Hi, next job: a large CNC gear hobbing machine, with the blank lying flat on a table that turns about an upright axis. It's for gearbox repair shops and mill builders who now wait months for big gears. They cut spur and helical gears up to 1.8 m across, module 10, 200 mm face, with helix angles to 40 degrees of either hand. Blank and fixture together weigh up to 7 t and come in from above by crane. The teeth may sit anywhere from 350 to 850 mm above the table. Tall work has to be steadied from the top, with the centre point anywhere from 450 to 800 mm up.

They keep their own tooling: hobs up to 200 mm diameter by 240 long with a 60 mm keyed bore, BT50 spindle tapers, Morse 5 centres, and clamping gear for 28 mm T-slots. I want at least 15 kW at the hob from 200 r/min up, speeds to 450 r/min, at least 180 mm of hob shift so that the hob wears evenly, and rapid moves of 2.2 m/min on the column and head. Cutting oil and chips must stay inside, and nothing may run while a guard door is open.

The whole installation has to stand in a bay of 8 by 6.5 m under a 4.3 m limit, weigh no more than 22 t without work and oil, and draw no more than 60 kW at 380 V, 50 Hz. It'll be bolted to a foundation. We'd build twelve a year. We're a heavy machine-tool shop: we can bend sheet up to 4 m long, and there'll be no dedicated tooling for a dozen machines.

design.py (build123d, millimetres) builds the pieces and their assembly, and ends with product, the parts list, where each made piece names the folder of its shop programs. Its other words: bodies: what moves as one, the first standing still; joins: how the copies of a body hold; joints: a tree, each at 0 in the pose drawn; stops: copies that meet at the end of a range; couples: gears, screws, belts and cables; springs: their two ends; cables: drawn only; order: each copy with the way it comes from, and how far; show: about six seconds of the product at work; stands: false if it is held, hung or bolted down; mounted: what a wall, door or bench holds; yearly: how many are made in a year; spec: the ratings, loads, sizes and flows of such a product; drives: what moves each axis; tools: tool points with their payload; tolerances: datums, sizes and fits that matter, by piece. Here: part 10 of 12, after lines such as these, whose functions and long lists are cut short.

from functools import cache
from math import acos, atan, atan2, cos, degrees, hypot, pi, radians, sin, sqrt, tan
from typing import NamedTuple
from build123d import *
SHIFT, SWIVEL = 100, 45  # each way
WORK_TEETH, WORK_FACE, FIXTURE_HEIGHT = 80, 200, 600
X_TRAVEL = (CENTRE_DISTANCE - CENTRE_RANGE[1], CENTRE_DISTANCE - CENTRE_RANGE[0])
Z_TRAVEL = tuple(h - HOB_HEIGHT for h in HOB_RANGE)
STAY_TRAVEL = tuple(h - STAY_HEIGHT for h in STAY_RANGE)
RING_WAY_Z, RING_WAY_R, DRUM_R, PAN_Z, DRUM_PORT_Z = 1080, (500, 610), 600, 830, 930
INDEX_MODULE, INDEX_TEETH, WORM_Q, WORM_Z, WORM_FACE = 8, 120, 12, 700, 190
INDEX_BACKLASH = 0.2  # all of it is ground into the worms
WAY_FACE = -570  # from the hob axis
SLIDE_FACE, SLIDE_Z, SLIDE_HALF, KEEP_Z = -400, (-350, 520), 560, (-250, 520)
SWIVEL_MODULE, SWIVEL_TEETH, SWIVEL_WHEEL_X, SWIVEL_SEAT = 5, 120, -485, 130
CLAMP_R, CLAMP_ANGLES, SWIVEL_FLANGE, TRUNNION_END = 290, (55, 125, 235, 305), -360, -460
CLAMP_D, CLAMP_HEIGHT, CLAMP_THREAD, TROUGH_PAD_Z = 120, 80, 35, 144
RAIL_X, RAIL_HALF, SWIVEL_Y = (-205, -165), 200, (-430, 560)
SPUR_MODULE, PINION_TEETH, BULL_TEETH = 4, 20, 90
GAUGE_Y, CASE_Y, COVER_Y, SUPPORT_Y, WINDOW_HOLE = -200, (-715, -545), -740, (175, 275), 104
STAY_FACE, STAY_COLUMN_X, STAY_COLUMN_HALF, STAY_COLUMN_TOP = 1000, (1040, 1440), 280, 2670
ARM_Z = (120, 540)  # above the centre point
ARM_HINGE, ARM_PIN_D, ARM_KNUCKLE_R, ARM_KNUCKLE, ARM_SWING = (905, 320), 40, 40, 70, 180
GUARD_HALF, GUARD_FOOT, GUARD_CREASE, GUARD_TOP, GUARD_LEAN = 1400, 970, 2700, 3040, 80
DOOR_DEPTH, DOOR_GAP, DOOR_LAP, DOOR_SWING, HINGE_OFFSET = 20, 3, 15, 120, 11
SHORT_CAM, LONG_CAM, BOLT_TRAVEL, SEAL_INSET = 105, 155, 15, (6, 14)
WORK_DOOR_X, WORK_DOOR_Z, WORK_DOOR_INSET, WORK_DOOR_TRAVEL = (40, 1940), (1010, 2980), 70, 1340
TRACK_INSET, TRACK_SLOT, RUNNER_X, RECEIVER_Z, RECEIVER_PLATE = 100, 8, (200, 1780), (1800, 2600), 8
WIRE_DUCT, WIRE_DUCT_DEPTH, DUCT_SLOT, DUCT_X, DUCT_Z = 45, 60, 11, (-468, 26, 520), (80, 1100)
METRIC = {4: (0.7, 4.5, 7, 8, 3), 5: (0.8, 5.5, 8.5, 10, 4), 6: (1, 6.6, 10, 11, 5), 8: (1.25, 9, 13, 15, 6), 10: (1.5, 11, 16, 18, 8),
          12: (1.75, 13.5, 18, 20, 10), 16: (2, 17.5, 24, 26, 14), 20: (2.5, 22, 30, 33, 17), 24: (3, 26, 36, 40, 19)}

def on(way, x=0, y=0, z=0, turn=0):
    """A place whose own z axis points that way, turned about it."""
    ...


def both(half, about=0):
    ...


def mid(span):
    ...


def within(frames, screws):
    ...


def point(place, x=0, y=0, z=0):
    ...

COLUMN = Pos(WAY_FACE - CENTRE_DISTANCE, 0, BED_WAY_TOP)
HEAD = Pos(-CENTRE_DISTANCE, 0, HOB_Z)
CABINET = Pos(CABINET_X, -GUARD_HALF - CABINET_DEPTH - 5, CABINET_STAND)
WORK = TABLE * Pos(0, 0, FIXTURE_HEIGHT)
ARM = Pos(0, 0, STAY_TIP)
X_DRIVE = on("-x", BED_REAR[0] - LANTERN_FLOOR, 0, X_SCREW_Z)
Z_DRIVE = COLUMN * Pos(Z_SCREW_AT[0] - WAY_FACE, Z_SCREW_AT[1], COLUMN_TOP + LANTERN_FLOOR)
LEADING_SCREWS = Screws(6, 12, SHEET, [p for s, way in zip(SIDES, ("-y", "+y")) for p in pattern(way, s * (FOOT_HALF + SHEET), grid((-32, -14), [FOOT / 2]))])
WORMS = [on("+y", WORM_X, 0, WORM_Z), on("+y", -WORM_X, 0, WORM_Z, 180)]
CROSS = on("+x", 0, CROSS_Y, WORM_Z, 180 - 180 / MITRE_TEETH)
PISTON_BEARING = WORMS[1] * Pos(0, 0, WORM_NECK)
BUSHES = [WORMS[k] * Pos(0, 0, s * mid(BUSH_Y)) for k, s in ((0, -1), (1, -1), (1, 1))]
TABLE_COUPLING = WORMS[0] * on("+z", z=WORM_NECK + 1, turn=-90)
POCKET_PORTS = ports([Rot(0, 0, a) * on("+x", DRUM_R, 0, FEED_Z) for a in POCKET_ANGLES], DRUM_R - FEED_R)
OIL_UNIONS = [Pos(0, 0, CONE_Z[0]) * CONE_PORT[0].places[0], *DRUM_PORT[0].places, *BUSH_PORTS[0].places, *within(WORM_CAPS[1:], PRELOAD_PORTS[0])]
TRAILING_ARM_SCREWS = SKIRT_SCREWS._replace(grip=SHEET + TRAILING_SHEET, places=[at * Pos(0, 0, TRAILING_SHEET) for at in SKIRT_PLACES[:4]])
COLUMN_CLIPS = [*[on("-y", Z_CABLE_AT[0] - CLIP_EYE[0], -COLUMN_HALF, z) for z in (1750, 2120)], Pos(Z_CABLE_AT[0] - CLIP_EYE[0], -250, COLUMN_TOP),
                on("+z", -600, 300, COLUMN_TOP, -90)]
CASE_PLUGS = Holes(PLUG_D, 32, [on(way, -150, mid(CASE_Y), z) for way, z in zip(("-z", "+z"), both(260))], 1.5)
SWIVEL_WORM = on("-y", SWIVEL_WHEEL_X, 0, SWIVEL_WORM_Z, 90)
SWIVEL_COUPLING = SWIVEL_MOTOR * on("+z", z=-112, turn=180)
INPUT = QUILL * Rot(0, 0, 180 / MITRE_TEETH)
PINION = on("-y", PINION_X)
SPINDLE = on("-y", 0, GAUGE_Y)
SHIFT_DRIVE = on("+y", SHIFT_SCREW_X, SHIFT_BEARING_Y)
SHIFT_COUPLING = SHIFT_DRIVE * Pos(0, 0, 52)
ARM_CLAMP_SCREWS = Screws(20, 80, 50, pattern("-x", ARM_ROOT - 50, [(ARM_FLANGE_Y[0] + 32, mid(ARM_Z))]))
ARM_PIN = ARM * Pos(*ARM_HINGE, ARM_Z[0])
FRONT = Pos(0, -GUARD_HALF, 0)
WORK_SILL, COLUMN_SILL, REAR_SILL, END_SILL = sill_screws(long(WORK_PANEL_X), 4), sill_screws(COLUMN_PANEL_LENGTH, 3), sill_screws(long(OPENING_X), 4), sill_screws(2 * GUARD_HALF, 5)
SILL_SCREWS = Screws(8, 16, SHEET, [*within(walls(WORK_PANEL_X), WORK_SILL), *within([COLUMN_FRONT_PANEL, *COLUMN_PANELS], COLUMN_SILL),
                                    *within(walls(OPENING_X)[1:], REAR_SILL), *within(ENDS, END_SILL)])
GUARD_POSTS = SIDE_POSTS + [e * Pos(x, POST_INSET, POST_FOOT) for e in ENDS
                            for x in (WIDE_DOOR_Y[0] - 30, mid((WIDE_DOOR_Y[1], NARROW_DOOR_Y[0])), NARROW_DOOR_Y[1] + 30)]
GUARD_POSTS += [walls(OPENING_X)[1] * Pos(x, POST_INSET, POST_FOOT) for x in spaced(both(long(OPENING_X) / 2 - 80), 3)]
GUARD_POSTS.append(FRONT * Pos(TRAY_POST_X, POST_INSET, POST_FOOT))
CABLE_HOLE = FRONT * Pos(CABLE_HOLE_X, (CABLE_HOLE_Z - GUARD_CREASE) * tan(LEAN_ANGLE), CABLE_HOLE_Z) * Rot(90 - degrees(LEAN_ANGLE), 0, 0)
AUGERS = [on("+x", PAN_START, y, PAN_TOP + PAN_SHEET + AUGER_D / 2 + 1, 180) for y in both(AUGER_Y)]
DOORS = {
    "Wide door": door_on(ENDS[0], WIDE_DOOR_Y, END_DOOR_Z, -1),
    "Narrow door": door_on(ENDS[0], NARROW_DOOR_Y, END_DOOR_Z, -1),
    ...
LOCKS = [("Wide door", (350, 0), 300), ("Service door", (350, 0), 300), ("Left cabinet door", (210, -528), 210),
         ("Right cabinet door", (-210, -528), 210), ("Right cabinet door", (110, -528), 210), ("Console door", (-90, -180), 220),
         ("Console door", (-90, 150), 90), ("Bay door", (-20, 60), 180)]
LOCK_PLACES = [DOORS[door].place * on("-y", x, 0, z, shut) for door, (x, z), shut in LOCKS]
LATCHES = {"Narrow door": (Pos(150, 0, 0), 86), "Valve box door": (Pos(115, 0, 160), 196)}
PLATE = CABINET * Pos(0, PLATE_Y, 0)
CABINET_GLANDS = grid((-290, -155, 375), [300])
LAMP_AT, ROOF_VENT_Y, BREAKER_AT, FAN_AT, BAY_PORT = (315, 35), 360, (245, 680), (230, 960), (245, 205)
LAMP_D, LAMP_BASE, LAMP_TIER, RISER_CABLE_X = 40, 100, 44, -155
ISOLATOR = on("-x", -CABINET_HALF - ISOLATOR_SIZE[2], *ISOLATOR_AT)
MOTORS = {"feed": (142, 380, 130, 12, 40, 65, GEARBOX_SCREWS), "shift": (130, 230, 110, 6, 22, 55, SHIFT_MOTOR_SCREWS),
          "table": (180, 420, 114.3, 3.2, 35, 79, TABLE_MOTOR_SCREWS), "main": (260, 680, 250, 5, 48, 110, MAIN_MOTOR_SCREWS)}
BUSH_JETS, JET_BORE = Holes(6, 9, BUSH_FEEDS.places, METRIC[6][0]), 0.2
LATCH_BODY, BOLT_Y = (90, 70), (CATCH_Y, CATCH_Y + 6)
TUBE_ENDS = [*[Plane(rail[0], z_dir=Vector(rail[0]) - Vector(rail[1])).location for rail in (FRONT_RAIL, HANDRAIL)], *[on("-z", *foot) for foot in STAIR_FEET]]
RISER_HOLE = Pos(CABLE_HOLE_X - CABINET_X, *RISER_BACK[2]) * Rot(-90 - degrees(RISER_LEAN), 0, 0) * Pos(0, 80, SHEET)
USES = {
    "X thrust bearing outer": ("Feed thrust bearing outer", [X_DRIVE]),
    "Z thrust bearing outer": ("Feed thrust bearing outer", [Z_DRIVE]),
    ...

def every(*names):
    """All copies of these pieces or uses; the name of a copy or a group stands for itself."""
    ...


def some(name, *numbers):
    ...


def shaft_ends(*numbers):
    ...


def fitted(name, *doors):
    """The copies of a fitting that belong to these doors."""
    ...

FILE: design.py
def on_door(door, *names):
    return [copy for name in names for copy in fitted(name, door)]


def catches(door):
    """Each lock or latch of a door: the name of its joint, its case, its cam or bolt, and where it is open."""
    pairs = zip(on_door(door, "Door lock", "Latch"), on_door(door, "Cam", "Bolt"))
    return [(f"{door.lower()} catch {k}", case, cam, -BOLT_TRAVEL if door in LATCHES else -90) for k, (case, cam) in enumerate(pairs, 1)]


AUGER_NAMES = ("front auger", "rear auger")
BODIES = {
    "frame": ["Bed-1"],
    "x screw": every("X tail bearing inner", "X tail circlip", "X motor shaft", "X ball screw", "X thrust bearing inner", "X lock nut", "X coupling", "X coupling screw"),
    "column": every("X ball nut", "X nut screw", "Column", "Column way", "Column way screw", "Column keep plate", "Column keep screw", "Foot skirt", "Skirt screw",
                    "Column gib", "Column gib screw", "Column wiper", "Wiper screw", "X nut bracket", "X bracket screw", "Column cap", "Cap screw", "Stop block-3",
                    "Stop block-4", "Z stop screw", "Balance rod", "Balance nut", "Valve box", "Valve box screw", "Valve box end", "Valve manifold",
                    "Manifold screw", "Carrier fitting", "Carrier nut", "Valve box grommet", "Column clip", "Column clip screw", "Arch bracket",
                    "Arch bracket screw", "Arch post", "Arch knee", "Arch beam", "Arch spout", "Feed lantern-2", "Z lantern screw", "Z thrust bearing outer",
                    "Z thrust screw", "Z motor", "Z motor screw", "Hinge post-15", "Hinge post-16", "X read head", "Read head screw", "Trailing cover",
                    "Trailing cover screw", "Leading cover", "Leading cover screw", "Column way dowel", "Column liner", "Core cover", "Core cover screw",
                    *some("Way oil union", 1, 2), "Z scale", "Z scale screw", "Z limit switch", "Z limit screw", "Cap dowel", "Oil distributor-2",
                    *some("Distributor screw", 3, 4), "Column way plug", "Z stop dowel", "Way cover bar", "Way cover hanger", "Column gib jack", "Motor cover",
                    "Motor cover screw", "Well fan", "Trailing arm screw"),
    "preload piston": every("Preload piston", "Piston bearing outer", "Piston circlip", "Rod O-ring", "Piston O-ring-1"),
    "index worm": every("Table motor shaft", "Index bearing inner", "Index nose bearing inner", "Table worm-1", "Mitre gear-1", "Mitre key-1", "Worm lock nut",
                        "Worm nut lock", "Table coupling", "Table coupling screw", *shaft_ends(1)),
    "damping worm": every("Damping nose bearing inner", "Piston bearing inner", "Table worm-2", "Mitre gear-2", "Mitre key-2", *shaft_ends(2, 5)),
    "cross shaft": every("Cross bearing inner", "Cross shaft", "Mitre gear-3", "Mitre gear-4", "Mitre key-3", "Mitre key-4", *shaft_ends(3, 4)),
    "table": every("Table", "Wheel hub", "Hub screw", "Index wheel", "Wheel screw", "Table nut", "Table nut lock", "Encoder rotor", "Fixture", "T-nut",
                   "Fixture screw", "Work arbor", "Work gear", "Hub dowel", "Wheel dowel", "Thrust ring", "Encoder nut", "Bore cap", "Cap O-ring"),
    "work nut": every("Work nut"),
    "z screw": every("Z motor shaft", "Z ball screw", "Z thrust bearing inner", "Z lock nut", "Z coupling", "Z coupling screw"),
    "axial slide": every("Z ball nut", "Z nut screw", "Axial slide", "Slide keep plate", "Slide keep screw", "Slide gib", "Slide gib screw", "Slide wiper",
                         "Slide wiper screw", "Oil distributor-1", *some("Distributor screw", 1, 2), "Drive bracket", "Drive bracket screw", "Balance barrel",
                         "Balance screw", "Trunnion bush", "Worm sleeve", "Swivel motor", "Swivel motor screw", "Swivel bearing outer", "Slide liner",
                         "Keep liner", *some("Way oil union", 3, 4, 5, 8, 9), "Z read head", "Scale flag", "Flag screw", "Z read head screw", "Head sensor box",
                         "Head sensor box screw", "A limit switch", "Key hole cap", "Slide gib jack"),
    "swivel worm": every("Swivel motor shaft", "Swivel bearing inner", "Swivel worm", "Swivel coupling", "Swivel coupling screw"),
    "swivel body": every("Swivel body", "Swivel wheel", "Swivel wheel screw", "Swivel clamp", "T-bolt", "Shift stop pin", "Y thrust bearing outer",
                         "Y thrust screw", "Y motor", "Y motor screw", "Motor quill", "Main motor", "Main motor screw", "Input bearing outer",
                         "Sleeve bearing outer", "Swivel dog", "Y limit switch", "Sleeve seal", "Sleeve spacer", "Sleeve screw", "Mitre oil union", "Mitre drain"),
    "y screw": every("Y motor shaft", "Y ball screw", "Y thrust bearing inner", "Y lock nut", "Y coupling", "Y coupling screw"),
    "input shaft": every("Main motor shaft", "Input bearing inner", "Input shaft", "Mitre gear-5", "Mitre key-5", "Main coupling", "Main coupling screw",
                         "End washer-6", *some("End screw", 6), "Input nut"),
    "spline mitre": every("Sleeve bearing inner", "Spline mitre", "Sleeve nut"),
    "spline shaft": every("Spline shaft", "Hob pinion", "Pinion key", "Pinion bearing inner", "Pinion spacer"),
    "shift slide": every("Shift slide", "Shift keep plate", "Shift keep screw", "Y nut bracket", "Y bracket screw", "Y ball nut", "Y nut screw", "Gear cover",
                         "Cover screw", "Gear window", "Window frame", "Window screw", "Spindle seal", "Nose cap", "Nose cap screw", "Outboard support",
                         "Outboard bush", "Support clamp", "Support clamp screw", "Nozzle block", "Nozzle screw", "Coolant nozzle", "Pinion bearing outer",
                         "Spindle bearing outer", "Pinion seal", "Nose seal", "Shift gib", "Shift gib screw", "Shift clamp", "Shift wiper", "Shift wiper screw",
                         "Gear case plug", "Cover dowel", "Support nipple", *some("Way oil union", 6, 7), "Shift gib jack", "Gallery plug"),
    "spindle": every("Spindle bearing inner", "Hob spindle", "Drive key", "Drive key screw", "Bearing spacer", "Gear spacer", "Bull gear", "Flywheel",
                     "Spindle key", "Spindle nut", "Hob arbor", "Drawbar", "Hob", "Hob key", "Arbor spacer", "Journal sleeve", "Arbor nut", "Drawbar collar",
                     "Drawbar nut", "Spindle nut lock"),
    "workstay": every("Workstay slide", "Arm keep plate", "Arm keep screw", "Workstay rod", "Workstay nut", "Arm gib", "Arm gib screw", "Arm gib jack", "Arm wiper",
                      "Arm wiper screw", "Oil nipple", "Arm pin", "Arm circlip", "Arm washer"),
    "workstay arm": every("Workstay arm", "Centre body"),
    "arm clamp": every("Arm clamp screw"),
    **{name: [copy for part in ("Auger motor shaft", "Chip auger", "Auger lock") for copy in some(part, k)] for k, name in enumerate(AUGER_NAMES, 1)},
    "centre point": every("Centre point"),
    "work door": every("Work door", "Door stile", "Door rail", "Door window", "Door handle", "Handle screw", "Door runner", "Runner screw", "Switch actuator-1"),
    **{door.lower(): every(door) + on_door(door, "Hinge leaf", "Door lock", "Lock back nut", "Latch", "Door stud", "Door seal", "Switch actuator", "Slit window",
                                           "Outlet grille", "Lap strip") for door in DOORS},
    **{name: [cam] for door in DOORS for name, _, cam, _ in catches(door)},
    "isolator": every("Isolator handle"),
}


def join(kind, base, *names):
    """Each of the copies to one base."""
    return [[copy, every(base)[0], kind] for copy in every(*names)]


def paired(kind, first, second):
    return [[a, b, kind] for a, b in zip(every(first), every(second))]


def seated(name, shaft, *housings):
    outers = every(name + " outer")
    return join("press", shaft, name + " inner") + [[ring, every(housing)[0], "press"] for ring, housing in zip(outers, housings * len(outers))]


def posts(k):
    """The three posts of each of the seven walls; then the one under the carrier's tray."""
    return every("Guard post")[:len(GUARD_POSTS)][3 * k - 3:3 * k]


JOINS = [
    # Bearings, bushes, gears and couplings
    *seated("X tail bearing", "X ball screw", "Bearing bracket-1"),
    *seated("Cross bearing", "Cross shaft", "Bearing bracket-2", "Bearing bracket-3"),
    *seated("Index bearing", "Table worm-1", "Table lantern"),
    *seated("Index nose bearing", "Table worm-1", "Table housing"),
    *seated("Damping nose bearing", "Table worm-2", "Table housing"),
    *seated("Piston bearing", "Table worm-2", "Preload piston"),
    *seated("Swivel bearing", "Swivel worm", "Axial slide"),
    *seated("Input bearing", "Input shaft", "Motor quill"),
    *seated("Sleeve bearing", "Spline mitre", "Swivel body"),
    *seated("Pinion bearing", "Spline shaft", "Shift slide", "Gear cover"),
    *seated("Spindle bearing", "Hob spindle", "Shift slide"),
    *join("press", "Table housing", "Cone bush", "Hydrostatic bush", "Journal seal"),
    *join("press", "Table lantern", "Worm seal"),
    *join("press", "Bed", "Way dowel", "Housing dowel", "Support column dowel", "X stop dowel"),
    *[[plug, f"{way}-{1 + (at.position.Y > 0)}", "press"] for way in ("Bed way", "Column way") for plug, at in zip(every(way + " plug"), USES[way + " plug"][1])],
    *join("press", "Wheel hub", "Hub dowel", "Wheel dowel"),
    *join("rests", "Table", "Bore cap"),
    *paired("press", "Mitre gear", "Table worm"),
    *join("press", "Cross shaft", "Mitre gear-3", "Mitre gear-4"),
    *join("press", "Input shaft", "Mitre gear-5"),
    *join("press", "Spline shaft", "Hob pinion"),
    *join("press", "Hob spindle", "Bull gear", "Flywheel"),
    *join("press", "Axial slide", "Trunnion bush", "Key hole cap"),
    *join("press", "Swivel body", "Shift stop pin", "Sleeve seal"),
    *join("press", "Outboard support", "Outboard bush"),
    *join("press", "Gear cover", "Spindle seal"),
    *join("press", "Nose cap", "Nose seal"),
    *join("press", "Shift slide", "Pinion seal", "Cover dowel"),
    *join("press", "Swivel wheel", "Swivel dog"),
    *join("press", "Column", "Column way dowel", "Cap dowel", "Z stop dowel"),
    *join("glue", "Column", "Column liner"),
    *join("glue", "Axial slide", "Slide liner"),
    *paired("glue", "Keep liner", "Slide keep plate"),
    *join("glue", "Gear cover", "Gear window"),
    *join("press", "Workstay arm", "Centre body"),
    *join("solder", "Nozzle block", "Coolant nozzle"),
    *[j for axis in "XYZ" for j in join("clamp", f"{axis} coupling", f"{axis} ball screw", f"{axis} motor shaft")],
    *join("clamp", "Table coupling", "Table worm-1", "Table motor shaft"),
    *join("clamp", "Swivel coupling", "Swivel worm", "Swivel motor shaft"),
    *join("clamp", "Main coupling", "Input shaft", "Main motor shaft"),
    *join("press", "Wheel hub", "Encoder rotor"),
    *join("rests", "Fixture", "Work gear"),
    # Valve box and arch, MIG
    *join("weld", "Valve box", "Valve box end", *fitted("Hinge post", "Valve box door")),
    *join("weld", "Arch post", "Arch bracket", "Arch knee"),
    *join("weld", "Arch beam", "Arch knee", "Arch spout"),
    # Rim and guards, MIG, stitched on the sheet
    *join("weld", "Front rim", "End rim-1", "Column front rim", "Front pan", *some("Guard leg", 1, 7)),
    *join("weld", "Rear rim", "End rim-1", "Column rear rim", "Rear pan", "Guard leg-9"),
    *join("weld", "Column front rim", "End rim-2", "Rim stud", *some("Guard leg", 4, 6)),
    *join("weld", "Column rear rim", "End rim-2", *some("Guard leg", 5, 8)),
    *join("weld", "End rim-1", *some("Guard leg", 2, 3)),
    *join("weld", "Work guard panel-1", *posts(1), "Switch bracket-1", "Work guard rail-1", "Jamb-2", "Door guide"),
    *join("weld", "Work guard panel-2", *posts(2), "Work guard rail-2"),

    *join("weld", "Column front panel", *posts(3)[1:], "Column guard rail-1", "Jamb-1"),
    *join("weld", "Column guard panel-1", *posts(4)[:2], "Column guard rail-2"),
    *join("weld", "Column guard panel-2", *posts(3)[:2], *posts(8), "Column guard rail-1"),
    *join("weld", posts(3)[1], "Tray bracket-2", "Hose clamp"),
    *join("weld", *posts(8), "Tray bracket-1"),
    *join("weld", "Carrier tray", "Tray bracket"),
    *join("weld", "Column guard panel-3", *posts(4)[1:], "Column guard rail-2"),
    *join("weld", "Work end panel", *posts(5), *some("Switch bracket", 2, 3, 5), "Guard roof-1", *fitted("Hinge post", "Wide door", "Narrow door")),
    *join("weld", "Column end panel", *posts(6), *some("Switch bracket", 4, 6), "Guard roof-2", *fitted("Hinge post", "Service door")),
    *join("weld", "Rear panel", *posts(7), "Rear guard rail", "Work guard panel-2", "Column guard panel-1"),
    *join("weld", "Rear guard rail", *posts(7), "Work guard rail-2", "Column guard rail-2"),
    *join("weld", "Guard roof-1", "Work guard panel"),
    *join("weld", "Guard roof-2", *some("Column guard panel", 2, 3)),
    *join("weld", "Front floor", "Column front rim", "End rim-2", "Rear floor", *some("Floor bearer", 1, 2), *some("Floor joist", 1, 2, 3, 6, 7)),
    *join("weld", "Rear floor", "Column rear rim", "End rim-2", *some("Floor bearer", 1, 3), *some("Floor joist", 3, 4, 5, 8, 9)),
    *join("weld", "Floor bearer-1", "Column front rim", "Column rear rim", "Floor joist", *some("Floor bearer", 2, 3)),
    *[j for k in (1, 2, 3) for j in join("weld", f"Floor bearer-{k}", *some("Floor leg", 2 * k - 1, 2 * k))],
    # Pans and their collars, seal welded; the chutes are stitched in
    *[j for k, half in enumerate(("Front", "Rear"), 1)
      for j in join("weld", half + " pan", f"Bed collar-{k}", f"Drum collar-{k}", f"Column collar-{k}", "End pan", half + " chute")],
    *[[*every(name), "weld"] for name in ("Bed collar", "Drum collar", "Column collar")],
    *join("weld", "Front pan", "Rear pan"),
    *join("glue", "Bed", "Bed seal"),
    *join("weld", "End pan", "Column collar", "Overflow pipe-2", "End rim-1", "Front rim", "Rear rim"),
    *join("weld", "Front chute", "Rear chute"),
    # Doors; the panes are bedded in polyurethane
    *join("weld", "Work door", "Door stile", "Door rail"),
    *[j for rail in every("Door rail") for j in join("weld", rail, "Door stile")],
    *join("weld", posts(3)[2], "Door receiver"),
    *join("glue", "Work door", "Door window"),
    *join("glue", "Wide door", "Slit window"),
    *[j for door in DOORS for j in join("weld", door, *on_door(door, "Hinge leaf", "Door stud", "Lap strip"))],
    *[j for door in DOORS for j in join("glue", door, *on_door(door, "Door seal"))],
    *[j for door in ("Work door", *DOORS) for j in join("weld", door, *on_door(door, "Switch actuator"))],
    *join("clamp", "Narrow door", "Narrow door latch"),
    *join("clamp", "Valve box door", "Valve box latch"),
    *join("clamp", "Bay door", "Outlet grille"),
    *paired("snap", "Cable grommet-1", "Column front panel"),
    *[[grommet, sheet, "snap"] for grommet, sheet in zip(every("Pan grommet"), every("Front pan", "Front floor", "Rear floor"))],
    *paired("snap", "Valve box grommet", "Valve box end-2"),
    # Platform, MIG
    *[j for stringer in every("Stringer") for j in join("weld", stringer, "Deck", "Deck bearer", "Tread")],
    *[j for k in (1, 2, 3) for j in join("weld", f"Deck bearer-{k}", *some("Platform leg", 2 * k - 1, 2 * k))],
    *[j for rod, legs in (("Cross brace-1", (3, 4)), ("Cross brace-2", (5, 6)), ("Long brace-1", (1, 3)), ("Long brace-2", (2, 4)), ("Short brace", (3, 5)))
      for j in join("weld", rod, *some("Platform leg", *legs))],
    *join("weld", "Stair brace", "Platform leg-5", "Stringer-1"),
    *join("weld", "Deck", "Rail post", "Front rail", "End rail"),
    *join("weld", "Front rail", *some("Rail post", 1, 2, 3, 4, 5, 6), "End rail", "Desk"),
    *join("weld", "End rail", *some("Rail post", 7, 8), "Desk"),
    *join("weld", "Desk", "Desk shelf"),
    *paired("weld", "Stair post", "Tread"),
    *join("weld", "Handrail", "Stair post", "Tread-4"),
    *[[cap, tube, "press"] for cap, tube in zip(every("Tube cap"), every("Front rail", "Handrail", "Stair post", "Handrail"))],
    # Cabinet and console
    *join("weld", "Stand floor", "Cabinet foot", "Cabinet stand", "Bay shell", "Bay side"),
    *join("weld", "Cabinet floor", "Cabinet stand", "Cabinet shell"),
    *join("weld", "Cabinet shell", "Cabinet roof", "Bay side", *some("Plate spacer", 1, 2, 3, 4), *some("Wall stud", 1, 2),
          *fitted("Hinge post", "Left cabinet door", "Right cabinet door")),
    *join("weld", "Bay shell", "Bay side", "Bay roof", "Console end", *some("Plate spacer", 5, 6, 7, 8), *on_door("Bay door", "Hinge post", "Wall stud")),
    *join("weld", "Cabinet roof", "Riser front", "Riser back", "Riser side"),
    *join("weld", "Console shell", "Console end", *on_door("Console door", "Hinge post", "Wall stud")),
    *join("press", "Console shell", "Clinch nut"),
    *join("snap", "Console shell", "Pendant grommet"),
    *join("snap", "Bay shell", "Cable grommet-2"),
    *join("snap", "Riser back", "Cable grommet-3"),
    *join("snap", "Bay side", "Bay grommet"),
    *join("glue", "Hand wheel", "Pendant magnet"),
    *join("magnet", "Console shell", "Pendant magnet"),
    *join("clamp", "Cabinet roof", "Roof vent"),
    *join("clamp", "Cabinet shell", "Filter fan"),
    *join("clamp", "Bay shell", "Bay fan"),
    *join("clamp", "Bay roof", "Bay roof fan"),
    *join("clamp", "Motor cover", "Well fan"),
    *join("snap", "Arm pin", "Arm circlip"),
    *join("snap", "DIN rail-1", "Terminal row", "Earth block"),
    *join("snap", "DIN rail-2", "Contactor", "Relay", "Safety relay"),
    *join("snap", "DIN rail-3", "Control breaker", "Motor breaker"),
    *join("snap", "Board rail", "Interface board"),
    # Tanks, seal welded
    *join("weld", "Tank wall", "Tank floor-1", "Tank lid", "Tank back", "Overflow pipe-1"),
    *join("weld", "Tank back", "Tank floor-1", "Tank lid", "Drain socket-1"),
    *join("weld", "Settling tank wall", "Tank floor-2", "Settling tank back", "Overflow pipe-1"),
    *join("weld", "Settling tank back", "Tank floor-2", "Drain socket-2"),
    *join("weld", "Tank baffle", "Tank floor-2", "Settling tank wall"),
]

X, Y, Z = [1, 0, 0], [0, 1, 0], [0, 0, 1]


def joint(name, kind, carrier, moves, place, axis, travel=None, **more):
    return {"name": name, "type": kind, "on": carrier, "moves": moves, "at": point(place), "axis": axis, **({"range": list(travel)} if travel else {}), **more}


def rotor(name, carrier, place, axis):
    return joint(name, "hinge", carrier, name, place, axis)


def door_joints(name):
    """The hinge of a door, and the locks or the latch that keep it shut."""
    door, body, held = DOORS[name], name.lower(), catches(name)
    places = [door.place * LATCHES[name][0] * on("+x", y=mid(BOLT_Y))] if name in LATCHES else [at for at, lock in zip(LOCK_PLACES, LOCKS) if lock[0] == name]
    after = {catch: free for catch, _, _, free in held}
    if fitted("Lap strip", name):
        after |= {catch: free for catch, _, _, free in catches("Left cabinet door")} | {"left cabinet door": 90}
    hinge = joint(body, "hinge", "column" if name == "Valve box door" else "frame", body, door.hinges[0], [0, 0, door.side], (0, DOOR_SWING),
                  holds_by="hand", after=after)
    return [hinge, *[joint(catch, "slide" if name in LATCHES else "hinge", body, catch, at, point(Rot(*at.orientation), z=1), (free, 0), holds_by=[case, cam])
                     for (catch, case, cam, free), at in zip(held, places)]]


ARM_FREE = {"workstay": STAY_TRAVEL[1], "arm clamp": 13 * 360}
JOINTS = [
    joint("x axis", "slide", "frame", "column", COLUMN, X, X_TRAVEL),
    joint("z axis", "slide", "column", "axial slide", HEAD * Pos(WAY_FACE, 0, 0), Z, Z_TRAVEL),
    joint("a axis", "hinge", "axial slide", "swivel body", HEAD * Pos(SLIDE_FACE, 0, 0), X, both(SWIVEL)),
    joint("y axis", "slide", "swivel body", "shift slide", HEAD * Pos(RAIL_X[1], 0, 0), Y, both(SHIFT)),
    joint("b axis", "hinge", "shift slide", "spindle", HEAD * SPINDLE, Y),
    joint("c axis", "hinge", "frame", "table", Pos(0, 0, RING_WAY_Z), Z),
    joint("workstay", "slide", "frame", "workstay", ARM * Pos(STAY_FACE, 0, mid(ARM_Z)), Z, STAY_TRAVEL),
    joint("work door", "slide", "frame", "work door", FRONT * Pos(mid(RUNNER_X), TRACK_INSET, GUARD_FOOT), X, (-WORK_DOOR_TRAVEL, 0), holds_by="hand"),
    *[j for name in DOORS for j in door_joints(name)],
    joint("isolator", "hinge", "frame", "isolator", CABINET * ISOLATOR, X, (0, 90), holds_by=every("Main isolator", "Isolator handle")),
    joint("work nut", "screw", "table", "work nut", WORK * Pos(0, 0, WORK_FACE), Z, (0, 20 * 360), pitch=4, comes_out=True, after=ARM_FREE | {"arm swing": -ARM_SWING}),
    joint("arm clamp", "screw", "workstay", "arm clamp", ARM * ARM_CLAMP_SCREWS.places[0], [-1, 0, 0], (0, ARM_FREE["arm clamp"]), pitch=METRIC[ARM_CLAMP_SCREWS.d][0],
          comes_out=True),
    joint("arm swing", "hinge", "workstay", "workstay arm", ARM_PIN, Z, (-ARM_SWING, 0), holds_by=every("Workstay arm", "Workstay slide"), after=ARM_FREE),
    # Oil on the piston slides the damping worm in its roller bearing and bushes until it bears on the wheel
    joint("preload", "slide", "frame", "preload piston", PISTON_BEARING, Y, both(INDEX_BACKLASH / 2), holds_by="load"),
    *[rotor(name, "frame", at, X) for name, at in zip(AUGER_NAMES, AUGERS)],
    rotor("x screw", "frame", X_DRIVE, X),
    rotor("z screw", "column", Z_DRIVE, Z),
    rotor("y screw", "swivel body", HEAD * SHIFT_DRIVE, Y),
    rotor("swivel worm", "axial slide", HEAD * SWIVEL_WORM, Y),
    rotor("spline shaft", "shift slide", HEAD * PINION * Pos(0, 0, -CASE_Y[1]), Y),
    rotor("spline mitre", "swivel body", HEAD * PINION, Y),
    rotor("input shaft", "swivel body", HEAD * INPUT, X),
    rotor("index worm", "frame", WORMS[0], Y),
    rotor("cross shaft", "frame", CROSS, X),
    rotor("damping worm", "preload piston", WORMS[1], Y),
    rotor("centre point", "workstay arm", ARM, Z),
]

STOPS = [
    *[{"joint": "x axis", "at": at, "between": ["Column-1", stop]} for at, stop in zip(X_TRAVEL, some("Stop block", 1, 2))],
    *[{"joint": "z axis", "at": at, "between": ["Slide keep plate-2", stop]} for at, stop in zip(Z_TRAVEL, some("Stop block", 3, 4))],
    *[{"joint": "y axis", "at": at, "between": ["Y nut bracket-1", stop]} for at, stop in zip(both(SHIFT), every("Shift stop pin"))],
    *[{"joint": "workstay", "at": at, "between": ["Workstay rod-1", "Workstay barrel-1"]} for at in STAY_TRAVEL],
    *[{"joint": "arm swing", "at": at, "between": every("Workstay arm", "Workstay slide")} for at in (-ARM_SWING, 0)],
    *[{"joint": "work door", "at": at, "between": [runner, "Door track-1"]} for at, runner in zip((-WORK_DOOR_TRAVEL, 0), every("Door runner"))],
    *[{"joint": door.lower(), "at": at, "between": [fitted("Hinge leaf", door)[0], fitted("Hinge post", door)[0]]} for door in DOORS for at in (0, DOOR_SWING)],
    *[{"joint": name, "at": at, "between": [cam, case]} for door in DOORS if door not in LATCHES for name, case, cam, free in catches(door) for at in (free, 0)],
    *[{"joint": "isolator", "at": at, "between": every("Isolator handle", "Main isolator")} for at in (0, 90)],
]


def couple(follows, drive, ratio, *between, **more):
    return {"follows": follows, "drive": drive, "ratio": ratio, "between": list(between), **more}


COUPLES = [
    couple("x screw", "x axis", -360 / 10, "X ball screw-1", "X ball nut-1", unit=True),
    couple("z screw", "z axis", -360 / 10, "Z ball screw-1", "Z ball nut-1", unit=True),
    couple("y screw", "y axis", -360 / 5, "Y ball screw-1", "Y ball nut-1", unit=True),
    couple("swivel worm", "a axis", SWIVEL_TEETH, "Swivel worm-1", "Swivel wheel-1"),
    couple("spline shaft", "b axis", -BULL_TEETH / PINION_TEETH, "Hob pinion-1", "Bull gear-1"),
    couple("spline mitre", "spline shaft", 1, "Spline mitre-1", "Spline shaft-1"),
    couple("input shaft", "spline mitre", -1, "Mitre gear-5", "Spline mitre-1"),
    couple("index worm", "c axis", -INDEX_TEETH, "Table worm-1", "Index wheel-1"),
    couple("cross shaft", "index worm", 1, "Mitre gear-4", "Mitre gear-1"),
    couple("damping worm", "cross shaft", -1, "Mitre gear-2", "Mitre gear-3"),
]

# Efficiencies: planetary 0.95, ball screw 0.9, head gears 0.94, index worm 0.6, swivel worm 0.4
DRIVES = [
    {"joint": "x axis", "by": every("X motor", "X motor shaft"), "rated": 40000, "peak": 80000, "speed": 2600 / 60, "brake": False},
    {"joint": "z axis", "by": every("Z motor", "Z motor shaft"), "rated": 40000, "peak": 80000, "speed": 2600 / 60, "brake": True},
    {"joint": "y axis", "by": every("Y motor", "Y motor shaft"), "rated": 6500, "peak": 16000, "speed": 2000 / 60, "brake": True},
    {"joint": "a axis", "by": every("Swivel motor", "Swivel motor shaft"), "rated": 3600, "peak": 7200, "speed": 5, "brake": True},
    {"joint": "b axis", "by": every("Main motor", "Main motor shaft"), "rated": 990, "peak": 1480, "speed": 500 * 6, "brake": False},
    {"joint": "c axis", "by": every("Table motor", "Table motor shaft"), "rated": 3400, "peak": 8000, "speed": 12.5 * 6, "brake": False},
    {"joint": "workstay", "by": every("Workstay barrel", "Workstay rod"), "rated": 20000, "peak": 35000, "speed": 50, "brake": True},
    *[{"joint": name, "by": some("Auger motor", k) + some("Auger motor shaft", k), "rated": 20, "peak": 30, "speed": 30 * 6, "brake": False}
      for k, name in enumerate(AUGER_NAMES, 1)],
]


def put(way, travel, *names):
    """One step for each name, or for each list of names that go in together."""
    return [{"put": every(*([name] if isinstance(name, str) else name)), "from": point(on(way), z=1), "travel": travel} for name in names]


def first(name):
    return [{"put": every(name)}]


def group(name, *steps):
    return [{"group": name, "steps": [step for some_steps in steps for step in some_steps]}]


def rings(name, k=1):
    return some(name + " inner", k) + some(name + " outer", k)


def motor(name):
    return [name + " motor", name + " motor shaft"], name + " motor screw"


def route(names, *moves):
    """One step along several straight moves, from the place outward."""
    return [{"put": every(*names), "path": [list(move) for move in moves]}]


def each_along(name, places, travel, start=1):
    """Each copy along the axis of its own place."""
    return [{"put": some(name, k), "from": point(Rot(*place.orientation), z=1), "travel": travel} for k, place in enumerate(places, start)]


def mitre_end(k, way, travel, key_way):
    """Spacer, key, gear, washer and screw on a shaft's end."""
    return (put(way, travel, f"Shaft spacer-{k}") + route([f"Mitre key-{k}"], key_way, point(on(way), z=travel))
            + put(way, travel, f"Mitre gear-{k}", f"End washer-{k}", some("End screw", k)))


def cross_end(k, way, end):
    bracket = end + 1
    return (group(f"cross bearing {end}", first(f"Bearing bracket-{bracket}"),
                  put({"+x": "-x", "-x": "+x"}[way], 60, rings("Cross bearing", end), some("Bracket circlip", bracket)))
            + put(way, 200, f"@cross bearing {end}") + mitre_end(k, way, 200, point(Rot(*CROSS.orientation), x=10)))


def coupling(name, place):
    """Its screws go in loosely on the bench."""
    return group(name.lower() + " coupling", first(name + " coupling"), route([name + " coupling screw"], point(Rot(*place.orientation), y=80)))


def feed_drive(axis, way):
    return put(way, 260, rings(axis + " thrust bearing"), axis + " thrust screw", axis + " lock nut", f"@{axis.lower()} coupling", *motor(axis))


def hang(door, way, aside=None, cams=()):
    """The door takes its fittings on the bench; it comes in that far to the side and up, so that its catches slip behind the frame, or else the cams follow from inside by those moves."""
    back, facing = {"+": "-", "-": "+"}[way[0]] + way[1], Rot(*DOORS[door].place.orientation)
    welded = put(back, 60, on_door(door, "Hinge leaf", "Hinge post"), *on_door(door, "Door stud", "Lap strip"))
    outside = put(way, 60, *on_door(door, "Door lock", "Latch", "Outlet grille"))
    inside = put(back, 60, *on_door(door, "Lock back nut", "Slit window", "Switch actuator", "Door seal", *["Cam"] * bool(aside)))
    bolts = [step for bolt in fitted("Bolt", door) for step in route([bolt], point(facing, x=-260), point(facing, y=60))]
    hung = route(["@" + door.lower()], point(facing, aside[0], 0, aside[1]), point(facing, y=-200)) if aside else put(way, 200, "@" + door.lower())
    return group(door.lower(), first(door), welded, outside, inside, bolts) + hung + [step for cam in fitted("Cam", door) if cams for step in route([cam], *cams)]


def wall(panel, way, inward, *members, then=()):
    return group(panel.lower(), first(panel), put(inward, 300, *members), then) + put(way, 2200, "@" + panel.lower())


def switch(k):
    return put("-z", 60, f"Door switch-{k}", some("Switch screw", 2 * k - 1, 2 * k))


def stop_station(k, way):
    return put(way, 150, f"Stop box-{k}", some("Stop box screw", 2 * k - 1, 2 * k), some("Guard stop", k))


def pan_half(k, half, side, *fittings):
    """It takes its collars, chute and auger on the bench, and slides in from its side; its screws go in through the chute."""
    name = half.lower() + " pan"
    return (group(name, first(half + " pan"), put("+z", 200, *fittings, f"Bed collar-{k}", f"Drum collar-{k}", half + " chute"),
                  put("-x", 100, some("Auger motor", k) + some("Auger motor shaft", k)), route(some("Auger motor screw", 2 * k - 1, 2 * k), (30, 0, 0), (0, 0, 200)),
                  route(some("Chip auger", k), (60, 0, 0), (0, 0, 200)), put("+z", 150, some("Auger lock", k)))
            + route(["@" + name], (0, side * 1500, 0)) + route(some("Pan screw", k, k + 2), (0, 0, 130), (0, side * 1200, 0)))


SILL_STEPS = [step for copy, place in zip(every("Sill screw"), SILL_SCREWS.places)
              for step in route([copy], (0, 0, 60), point(Rot(*place.orientation), y=300), (0, 0, 2200))]

ORDER = [
    *first("Levelling wedge"),
    *put("+z", 1200, "Bed", "Anchor screw", "Way dowel", "Bed way", "Bed way screw", "Bed way plug"),
    *put("+x", 1100, "Bed seal"),
    *group("x tail bearing", first("Bearing bracket-1"), put("-x", 60, rings("X tail bearing"), some("Bracket circlip", 1))),
    *group("x screw", put("+z", 100, ["X ball screw", "X ball nut"]), put("+x", 700, "X nut bracket", "@x tail bearing", "X tail circlip"), put("-x", 60, "X nut screw")),
    *route(["@x screw"], (200, 0, 0), (0, 0, 600)),
    *put("+z", 400, some("Bracket screw", 1, 2), "Screw apron", "Apron screw", some("Stop block", 1, 2), "Stop screw", "X stop dowel"),
    *put("+z", 200, "X limit switch", "X limit screw", ["X scale", "X read head"], "X scale screw"),
    *put("-x", 260, "Trough plug", "Sensor box", "Sensor box screw", "Feed lantern-1", "X lantern screw"),
    *coupling("X", X_DRIVE),
    *feed_drive("X", "-x"),
    # Table unit
    *coupling("Table", TABLE_COUPLING),
    *group("table lantern", first("Table lantern"), put("-y", 260, "Worm seal", "Lantern O-ring")),
    *group("index worm", first("Table worm-1"), put("+y", 400, "Bearing cap", rings("Index bearing", 1), rings("Index bearing", 2), "Worm lock nut"),
           each_along("Worm nut lock", USES["Worm nut lock"][1], 60), put("+y", 400, "@table lantern", "@table coupling"), put("-y", 760, "Bearing cap screw")),
    *[step for k, bush in enumerate(BUSHES) for step in group(f"bush {k + 1}", first(f"Hydrostatic bush-{k + 1}"),
                                                              each_along("Restrictor jet", within([bush], BUSH_JETS), 20, k * len(BUSH_JETS.places) + 1))],
    *group("preload piston", first("Preload piston"), put("-y", 100, "Rod O-ring-1"),
           put("+y", 100, "Piston O-ring-1", "Rod O-ring-2", rings("Piston bearing"), "Piston circlip")),
    *group("preload cylinder", first("Preload cylinder"), put("-y", 60, "Cylinder O-ring"), put("+y", 150, "@preload piston"), put("-x", 60, some("Oil union", 6, 7))),
    *group("preload cover", first("Preload cover"), put("-y", 60, "Piston O-ring-2")),
    *group("cross shaft", first("Cross shaft"), cross_end(4, "+x", 1), cross_end(3, "-x", 2)),
    *group("cone bush", first("Cone bush"), put("+y", 60, some("Oil union", 1))),
    *group("table", first("Table"), put("-z", 600, "Wheel hub", "Hub screw", "Hub dowel", "Index wheel", "Wheel screw", "Wheel dowel")),
    *group("table unit", first("Table housing"), put("+z", 600, "Housing eye bolt", "Journal seal", "Cone shim", "@cone bush", "Cone screw"),
           each_along("Restrictor tee", POCKET_PORTS[0].places, 100), each_along("Oil union", OIL_UNIONS[1:5], 150, 2),
           put("-x", 150, "Table oil distributor", "Table distributor screw"),
           put("+y", 1300, "@bush 1", "@bush 2"), put("+z", 600, "@table"),
           # The worms are screwed in along the wheel's throat
           [{"put": [worm], "path": [[0, 10 * pi * INDEX_MODULE, 0], [0, 1050, 0]], "lead": pi * INDEX_MODULE, "at": point(at)}
            for worm, at in zip(("@index worm", "Table worm-2"), WORMS)],
           put("+y", 1300, "@bush 3", "@preload cylinder"),
           *[route([copy], (0, 45, 0), (0, 0, at.position.Z - WORM_Z), (0, 300, 0)) for copy, at in zip(every("Worm cap screw"), USES["Worm cap screw"][1])],
           put("+y", 200, *shaft_ends(5), "@preload cover", "Preload screw", *motor("Table")),
           put("-y", 400, rings("Index nose bearing"), rings("Damping nose bearing"), some("End washer", 7, 8), some("End screw", 7, 8)),
           mitre_end(1, "-y", 400, (10, 0, 0)), mitre_end(2, "-y", 400, (-10, 0, 0)),
           put("-y", 400, "@cross shaft", some("Bracket screw", 3, 4, 5, 6), "Chamber gasket", "Chamber cover", "Chamber screw",
               ["Oil sight glass", "Filler breather", "Overflow union", "Sump plug"]),
           put("-z", 250, "Thrust ring", "Table nut", "Table nut lock", ["Encoder stator", "Encoder rotor"], "Encoder screw", "Encoder nut")),
    *group("bore cap", first("Bore cap"), put("-z", 40, "Cap O-ring")),
    *put("+z", 900, "@table unit"),
    *put("+z", 100, "Housing screw", "Housing dowel", "@bore cap"),
    # Column
    *group("column", first("Column"), put("-z", 150, "Column liner"), put("+z", 400, some("Way oil union", 1, 2), "Cap dowel"),
           put("-x", 300, "Core cover", "Core cover screw", "Oil distributor-2", some("Distributor screw", 3, 4))),
    *put("+z", 500, "@column"),
    *put("+z", 150, "X bracket screw", "Read head screw"),
    *put("-x", 1500, "Column gib", "Column gib screw", "Column gib jack"),
    *put("-z", 100, "Column keep plate", "Column keep screw"),
    *put("-y", 200, "Foot skirt-1", some("Skirt screw", 1, 2)),
    *put("+y", 200, "Foot skirt-2", some("Skirt screw", 3, 4)),
    *put("+x", 150, "Column way dowel", "Column way", "Column way screw", "Column way plug", "Column wiper", "Wiper screw"),
    *put("+z", 2500, ["Way cover", "Way band", "Way cover bar"], "Leading cover", "Way cover hanger", "Trailing cover", "Trailing cover screw"),
    *put("+x", 100, "Way cover screw"),
    *each_along("Leading cover screw", LEADING_SCREWS.places, 200),
    *each_along("Trailing arm screw", TRAILING_ARM_SCREWS.places, 200),
    # Hob head
    *group("nose cap", first("Nose cap"), put("+y", 40, "Nose seal")),
    *group("spindle", first("Hob spindle"), put("-y", 600, "@nose cap", rings("Spindle bearing", 1), rings("Spindle bearing", 2), "Bearing spacer"),
           put("+y", 50, "Drive key", "Drive key screw")),
    *group("shift slide", first("Shift slide"), put("+y", 1400, "@spindle"), put("+y", 80, "Nose cap screw"),
           put("-y", 700, rings("Spindle bearing", 3), rings("Spindle bearing", 4), "Gear spacer", "Spline shaft", rings("Pinion bearing", 1)),
           put("+x", 20, "Spindle key", "Pinion key"),
           put("-y", 300, "Bull gear", "Hob pinion", "Flywheel", "Spindle nut"), route(["Spindle nut lock"], (15, 0, 15), (0, -200, 0)),
           put("-y", 300, "Pinion spacer", rings("Pinion bearing", 2), "Cover dowel", "Gear cover", "Cover screw",
               "Spindle seal", "Gear window", "Window frame", "Window screw"),
           put("+y", 450, "Pinion seal"), put("-x", 100, "Shift gib", "Shift keep plate", "Shift keep screw"),
           put("+y", 200, "Shift gib screw", "Shift gib jack", "Shift wiper", "Shift wiper screw"),
           put("+z", 80, "Shift clamp"), each_along("Gear case plug", CASE_PLUGS.places, 40), put("+x", 250, some("Way oil union", 6, 7))),
    *group("y screw", put("+z", 100, ["Y ball screw", "Y ball nut"]), put("-y", 250, "Y nut bracket"), put("+y", 50, "Y nut screw")),
    *coupling("Main", INPUT),
    *group("input shaft", first("Input shaft"), put("-x", 520, rings("Input bearing", 1)), route(["Mitre key-5"], point(Rot(*INPUT.orientation), x=60)),
           put("+x", 100, "Mitre gear-5", "End washer-6", *some("End screw", 6))),
    *group("quill", first("Motor quill"), put("+x", 800, "@input shaft"), put("-x", 400, rings("Input bearing", 2), "Input nut", "@main coupling")),
    *coupling("Y", SHIFT_COUPLING),
    *group("swivel body", first("Swivel body"), put("-y", 400, "Sleeve spacer"), put("+x", 40, "Sleeve screw"),
           route(rings("Sleeve bearing", 1), (0, 30, 0), (200, 0, 0)), route(["Spline mitre"], (0, 260, 0), (200, 0, 0)),
           put("-y", 200, rings("Sleeve bearing", 2), "Sleeve nut", "Sleeve seal"), route(["@y screw"], (0, -100, 0), (200, 0, 0)), put("+x", 200, "Shift stop pin"),
           feed_drive("Y", "+y"),
           put("+z", 200, "Y limit switch", "Mitre oil union"), put("-z", 200, "Mitre drain"), put("-y", 1100, "@shift slide"), put("+x", 100, "Y bracket screw")),
    *coupling("Swivel", SWIVEL_COUPLING),
    *group("swivel worm", first("Swivel worm"), put("+y", 60, rings("Swivel bearing", 1)), put("-y", 450, rings("Swivel bearing", 2), "@swivel coupling")),
    *group("nozzle", first("Nozzle block"), put("+x", 60, "Coolant nozzle"), put("+y", 30, "Gallery plug")),
    *group("axial slide", first("Axial slide"), put("-x", 150, "Slide liner"), put("+x", 100, "Trunnion bush"),
           put("-z", 60, some("Slide wiper", 1, 2), some("Slide wiper screw", 1, 2, 3, 4)), put("+z", 60, some("Slide wiper", 3, 4), some("Slide wiper screw", 5, 6, 7, 8)),
           put("-y", 800, "@swivel worm", "Worm sleeve", *motor("Swivel")),
           put("+x", 150, "Key hole cap", some("Way oil union", 3, 4, 5), "Head sensor box", "Head sensor box screw"),
           [{"put": [bolt], "turn": {"at": point(HEAD), "axis": X, "angle": -angle}, "from": X, "travel": 100}
            for bolt, angle in zip(every("T-bolt")[::-1], CLAMP_ANGLES[::-1])],
           put("+x", 600, "@swivel body"),
           route(some("Swivel clamp", 1, 2), (CLAMP_THREAD + 2, 0, 0), (0, 0, 400)), route(some("Swivel clamp", 3, 4), (CLAMP_THREAD + 2, 0, 0), (0, 0, -400)),
           [{"put": ["Swivel wheel-1"], "from": [-1, 0, 0], "travel": 400, "lead": pi * SWIVEL_MODULE * SWIVEL_TEETH * WORM_Q, "at": point(HEAD)}],
           put("-x", 800, "Swivel dog", "Drive bracket", "Drive bracket screw", "A limit switch", "@quill"),
           route(some("Swivel wheel screw", 1, 2, 6), (-270, 0, 0), (0, 700, 0)), route(some("Swivel wheel screw", 3, 4, 5), (-270, 0, 0), (0, -1100, 0)),
           put("-x", 400, *motor("Main")), put("+x", 300, "@nozzle", "Nozzle screw")),
    *put("+x", 1200, "@axial slide"),
    *[step for k, way in enumerate(("-y", "+y"), 1)
      for step in group(f"keep {k}", first(f"Slide keep plate-{k}"), put("+x", 20, f"Keep liner-{k}"), put(way, 40, some("Way oil union", 7 + k))) + put(way, 200, f"@keep {k}")],
    *put("-x", 80, "Slide keep screw"),
    *put("-x", 300, "Motor cover", "Motor cover screw", "Well fan"),
    *put("+z", 1900, "Slide gib", "Slide gib screw", "Slide gib jack", ["Z ball screw", "Z ball nut"], "Z nut screw",
         ["Balance barrel", "Balance rod"], "Balance screw"),
    *put("+z", 600, "Column cap", "Cap screw", "Balance nut", "Feed lantern-2", "Z lantern screw"),
    *coupling("Z", Z_DRIVE),
    *feed_drive("Z", "+z"),
    *put("+y", 200, some("Stop block", 3, 4), "Z stop screw", "Z stop dowel", "Z limit switch", "Z limit screw", ["Z scale", "Z read head"], "Z scale screw",
         "Scale flag", "Flag screw", "Z read head screw"),
    *group("valve box", first("Valve box"), put("-y", 200, "Valve box end"), put("+z", 40, "Carrier fitting", "Valve box grommet"),
           route(["Carrier nut"], (0, 0, -30), (0, -200, 0))),
    *group("arch", first("Arch bracket"), put("+z", 200, "Arch post", "Arch knee"), put("+x", 200, "Arch beam", "Arch spout")),
    *put("-y", 300, "Oil distributor-1", some("Distributor screw", 1, 2), "@valve box", "Valve box screw", "Valve manifold", "Manifold screw", "@arch",
         "Arch bracket screw"),
    *hang("Valve box door", "-y", (-15, 0)),
    *[step for name in ("Column clip", "Column clip screw") for step in each_along(name, COLUMN_CLIPS, 40)],
    *put("+y", 40, "Bed clip", "Bed clip screw"),
    # Hob, work and workstay
    *group("arbor", first("Hob arbor"), put("+y", 600, "Arbor spacer-1"), put("+x", 40, "Hob key"), put("+y", 600, "Hob", "Arbor spacer-2", "Journal sleeve")),
    *route(["@arbor"], (0, 130, 0), (300, 0, 0)),
    *put("-y", 600, "Drawbar", "Drawbar collar", "Drawbar nut"),
    *group("outboard support", first("Outboard support"), put("+y", 150, "Outboard bush"), put("+z", 40, "Support nipple")),
    *put("+y", 400, "@outboard support", "Arbor nut"),
    *put("+x", 200, "Support clamp", "Support clamp screw"),
    *[step for nut, way in zip(every("T-nut"), ("+x", "+y", "-x", "-y")) for step in put(way, 340, nut)],
    *put("+z", 500, "Fixture"),
    *put("+z", 120, "Fixture screw"),
    *put("+z", 600, "Work arbor", "Work gear", "Work nut"),
    *put("+z", 1500, "Support column", "Support column eye bolt", ["Workstay barrel", "Workstay rod"], "Barrel screw", "Support column screw", "Support column dowel"),
    *group("workstay arm", first("Workstay arm"), put("-z", 200, ["Centre body", "Centre point"])),
    *group("workstay", first("Workstay slide"), put("-z", 200, some("Arm wiper", 1, 2), some("Arm wiper screw", 1, 2, 3, 4)),
           put("+z", 60, some("Arm wiper", 3, 4), some("Arm wiper screw", 5, 6, 7, 8)), put("-x", 200, "Oil nipple", "Arm washer", "@workstay arm"),
           put("+z", 450, "Arm pin"), put("-z", 40, "Arm circlip"), put("-x", 200, "Arm clamp screw")),
    *put("+z", 900, "@workstay", "Workstay nut", "Arm gib", "Arm gib screw", "Arm gib jack"),
    *put("+x", 100, "Arm keep plate", "Arm keep screw"),
    *put("-y", 200, "Workstay limit switch", "Workstay limit screw"),
    # Fluid units, pans, rim and guards
    *group("settling tank", first("Tank floor-2"), put("+z", 600, "Settling tank wall", "Settling tank back", "Tank baffle"), put("+x", 100, "Overflow pipe-1")),
    *group("tank", first("Tank floor-1"), put("+z", 1000, "Tank wall", "Tank back"), put("-x", 100, "@settling tank"), put("+y", 60, "Drain socket"),
           put("+z", 1000, "Tank lid", "Coolant pump", "Pump screw", "Float switch", "Tank hatch", "Hatch screw"), put("+y", 60, "Tank plug")),
    *group("floor frame", first("Floor bearer-1"), put("+z", 100, some("Floor bearer", 2, 3), "Floor joist"), put("-z", 100, "Floor leg", "Floor foot")),
    *put("-x", 2600, "@floor frame"),
    *put("-y", 1400, "Front floor", "Front floor screw"),
    *put("+y", 1400, "Rear floor", "Rear floor screw"),
    *pan_half(1, "Front", -1, "Pan grommet-1"),
    *pan_half(2, "Rear", 1),
    *put("+x", 1100, "End pan"),
    *put("-y", 400, "Column collar-1"),
    *put("+y", 400, "Column collar-2"),
    *put("+z", 100, "Overflow pipe-2"),
    *put("+z", 1000, some("Pan grommet", 2, 3), "Oil cooler"),
    *put("-x", 800, "Hydraulic unit"),
    *group("front rim", first("Front rim"), put("-x", 100, "Column front rim"), put("+z", 30, "Rim stud"),
           put("-z", 100, some("Guard leg", 1, 4, 6, 7), some("Levelling foot", 1, 4, 6, 7))),
    *group("rear rim", first("Rear rim"), put("-x", 100, "Column rear rim"), put("-z", 100, some("Guard leg", 5, 8, 9), some("Levelling foot", 5, 8, 9))),
    *group("end rim", first("End rim-1"), put("-z", 100, some("Guard leg", 2, 3), some("Levelling foot", 2, 3))),
    *put("-y", 300, "@front rim"),
    *put("+y", 300, "@rear rim"),
    *put("+x", 500, "@end rim"),
    *put("-x", 500, "End rim-2"),
    *put("+y", 2500, "Chip conveyor", "@tank"),
    *put("+z", 3100, ["Door track", "Door runner"], "Track screw"),
    *wall("Work guard panel-1", "+z", "+y", posts(1), "Switch bracket-1", "Work guard rail-1", "Jamb-2", "Door guide", then=switch(1)),
    *SILL_STEPS[:len(WORK_SILL.places)],
    *group("work door", first("Work door"), put("+y", 150, "Door stile", "Door rail", "Door window"), put("-y", 60, "Door handle"), put("+y", 60, "Handle screw")),
    *route(["@work door"], (-1900, 0, 0), (0, -300, 0)),
    *put("+z", 60, "Runner screw"),
    *put("+x", 500, "Switch actuator-1"),
    *wall("Work guard panel-2", "+z", "-y", posts(2), "Work guard rail-2"),
    *wall("Column front panel", "+z", "+y", posts(3)[1:], "Column guard rail-1", "Jamb-1", "Door receiver",
          then=put("-x", 1800, "Column guard panel-2") + put("+y", 300, posts(3)[0], posts(8), "Tray bracket",
                                                             "Hose clamp") + put("+z", 150, "Carrier tray", "Carrier clamp")
          + put("-z", 40, "Carrier clamp screw") + each_along("Cable grommet", [CABLE_HOLE], 20)),
    *wall("Column guard panel-1", "+z", "-y", posts(4)[:2], "Column guard rail-2", then=put("-x", 1800, "Column guard panel-3") + put("-y", 300, posts(4)[2])),
    *wall("Rear panel", "+z", "-y", posts(7)),
    *route(["Rear guard rail"], (0, -300, 0), (0, 0, 1200)),
    *wall("Work end panel", "+x", "-x", posts(5), some("Switch bracket", 2, 3, 5), then=switch(2) + switch(3) + stop_station(1, "-x")),
    *wall("Column end panel", "-x", "+x", posts(6), some("Switch bracket", 4, 6), then=switch(4) + stop_station(2, "+x")),
    *SILL_STEPS[len(WORK_SILL.places):],
    *[step for k in (1, 2) for step in group(f"roof {k}", first(f"Guard roof-{k}"), put("-z", 100, f"Work lamp-{k}"),
                                             put("+z", 20, some("Lamp screw", 2 * k - 1, 2 * k))) + put("+z", 100, f"@roof {k}")],
    *hang("Wide door", "+x", (-45, 0)),
    *hang("Narrow door", "+x", (-15, 0)),
    *hang("Service door", "-x", (-45, 0)),
    # Cabinet and console
    *group("mounting plate", first("Mounting plate"),
           put("-y", 300, ["Upright wire duct", "Long wire duct", "Short wire duct"], "Duct screw", ["DIN rail", "Board rail"], "Rail screw",
               ["Line module", "Axis module"], "Module screw",
               ["Power supply", "Line reactor"], "Unit screw", "Control transformer", "Transformer screw",
               ["Interface board", "Control breaker", "Motor breaker", "Contactor", "Relay", "Safety relay", "Terminal row", "Earth block"],
               ["Upright duct lid", "Long duct lid", "Short duct lid"])),
    *group("cabinet floor", first("Cabinet floor"), put("-z", 80, some("Cable gland", 1, 2, 3)), put("+z", 80, some("Gland nut", 1, 2, 3))),
    *group("cabinet roof", first("Cabinet roof"), put("+z", 80, some("Cable gland", 4, 5)), put("-z", 80, some("Gland nut", 4, 5)),
           put("+z", 700, "Riser back", "Riser front", "Riser side"), each_along("Cable grommet", [RISER_HOLE], 20, 3)),
    *group("console", first("Console shell"), put("-x", 400, "Console end", some("Wall stud", 4), "Clinch nut"),
           put("+x", 400, "CNC unit", "Machine panel", "Bezel screw", "Console stop"), put("-x", 400, "Stop button nut"),
           put("-y", 20, "Pendant grommet"), hang("Console door", "+x", cams=[(-400, 0, 0)])),
    *group("cabinet shell", first("Cabinet shell"), put("+z", 1300, some("Wall stud", 1, 2))),
    *group("bay shell", first("Bay shell"), put("-x", 100, "Bay side"), put("-z", 400, some("Wall stud", 3)), put("+x", 20, "Cable grommet-2")),
    *group("hand wheel", first("Hand wheel"), put("+y", 20, "Pendant magnet")),
    *group("cabinet", first("Stand floor"), put("-z", 100, "Cabinet foot"),
           put("+z", 1300, "Lubrication unit", "Lubricator screw", "Cabinet stand", "@cabinet floor", "@cabinet shell", "@bay shell"),
           route(["Bay grommet"], (-60, 0, 0), (0, -600, 0)),
           put("-y", 500, "Plate spacer"), route(["@mounting plate"], (0, -5, 0), (-DUCT_X[1], 0, 0), (0, -600, 0)), put("-y", 600, "Plate screw"),
           route(["Main breaker"], (-40, 0, 0), (0, -600, 0)), route(["Breaker screw"], (80, 0, 0), (0, -600, 0)),
           put("-x", 100, ["Main isolator", "Isolator handle"]), route(["Isolator screw"], (55, 0, 0), (0, -600, 0)),
           put("-y", 600, "Bay plate", "Bay plate screw", "Motor module", "Bay module screw", "Line contactor", "Line contactor screw"), put("+y", 150, "Bay fan"),
           put("+z", 300, "@cabinet roof", "Bay roof", ["Stack lamp", "Running light", "Warning light", "Alarm light"], "Roof vent", "Bay roof fan"),
           route(["Stack lamp nut"], (0, 0, -50), (0, -100, 0)),
           put("+x", 400, "@console"), put("-x", 100, "Filter fan"), put("-y", 100, "@hand wheel", "Stand panel", "Stand screw")),
    *put("-y", 600, "@cabinet"),
    *hang("Bay door", "-y", (15, 0)),
    *hang("Right cabinet door", "-y", cams=[(0, 60, 0), (-450, 0, 100), (0, -400, 0)]),
    *hang("Left cabinet door", "-y", (0, 25)),
    # Platform
    *group("platform", first("Stringer-1"), put("+y", 200, "Deck bearer", "Tread", "Stringer-2"),
           put("-z", 200, "Platform leg", "Cross brace", "Long brace", "Short brace", "Stair brace"),
           put("+z", 800, "Deck", "Rail post", "Front rail", "End rail", "Stair post", "Handrail", "Desk"), put("-z", 100, "Desk shelf"),
           each_along("Tube cap", TUBE_ENDS[:2], 14), route(every("Tube cap")[2:], (0, 0, -16), (0, 100, 0), (0, 0, -900))),
    *put("-y", 1200, "@platform"),
]


def cable(d, finish, *stations):
    return {"d": d, "finish": finish, "through": list(stations)}


def via(body, frame, x, y, z, way):
    """A cable's station on a body, and the way in which it runs there."""
    place = frame * on(way, x, y, z)
    return [body, point(place), point(Rot(*place.orientation), z=1)]


def floor(x, y, z, way):
    return via("frame", Location(), x, y, z, way)


def backward(stations):
    return [[body, at, [-v for v in way]] for body, at, way in stations[::-1]]


def plug(body, frame, kind):
    size, length = MOTORS[kind][:2]
    return via(body, frame, 0, size / 2 + 30, 0.62 * length, "-y")

POWER, SIGNAL, HOSE, TUBE, FEEDBACK = "#d2691e plastic", "black rubber", "black rubber", "copper", "#2f7d4a plastic"
PHASE, AC, DC, EARTH = "black plastic", "#b02a22 plastic", "#2a4f9c plastic", "#8fae2c plastic"
CORE_Y, CORE_BEND, STRIPPED = -30, 10, 40  # depth and bend of the cores; sheaths end that far from a duct's middle
LINE_CORE, LINE_CABLE = 10, 22  # 35 mm2: one core, and three in a sheath
# Cables through the floor: their gland, and their place in it
OUTLETS = {"X motor": (0, 8, 0), "oil cooler": (0, -6, 6), "hydraulic unit": (0, -6, -6), "service door": (0, 3, 11), "service lamp": (0, 3, -11),
           "coolant pump": (1, 6, 0), "conveyor": (1, -6, 0), "lubrication": (1, 0, -10), "sensors": (1, 0, 10), "work door": (1, 8, 8), "end doors": (1, 8, -8),
           "work lamp": (1, -8, 8),
           "earth": (1, -8, -8), "front auger": (2, 7, 5), "rear auger": (2, 7, -5), "table motor": (2, -9, 0), "table encoder": (2, -4, 12)}
# Cables through the roof and to the fan, and cables to bay and console: where they leave the ducts
RISING = {"column power": RISER_CABLE_X - 14, "column control": RISER_CABLE_X + 12, "stack lamp": LAMP_AT[0], "fan": DUCT_X[0]}
TO_BAY = {name: DUCT_X[2] - 20 - 16 * k for k, name in enumerate(("console supply", "stop button", "bus", "main motor", "link",
                                                                   "line coil", "switched line", "bay fan", "line", "roof fan"))}


def in_cabinet(x, y, z, way):
    return via("frame", CABINET, x, y, z, way)


class Terminal(NamedTuple):
    """Where a core ends over the mounting plate, and the height of the duct that it comes from."""
    x: float
    z: float
    duct: float


def cable_end(name, cores=1):
    """Where the sheath of a cable ends and its cores begin."""
    if name in RISING:
        return [Terminal(RISING[name], DUCT_Z[1] + STRIPPED, DUCT_Z[1])] * cores
    x = TO_BAY[name] if name in TO_BAY else CABINET_GLANDS[OUTLETS[name][0]][0] + OUTLETS[name][1]
    return [Terminal(x, DUCT_Z[0] - STRIPPED, DUCT_Z[0])] * cores


def sheath(name):
    x, z, _ = cable_end(name)[0]
    return via("frame", PLATE, x, CORE_Y, z, "-y")
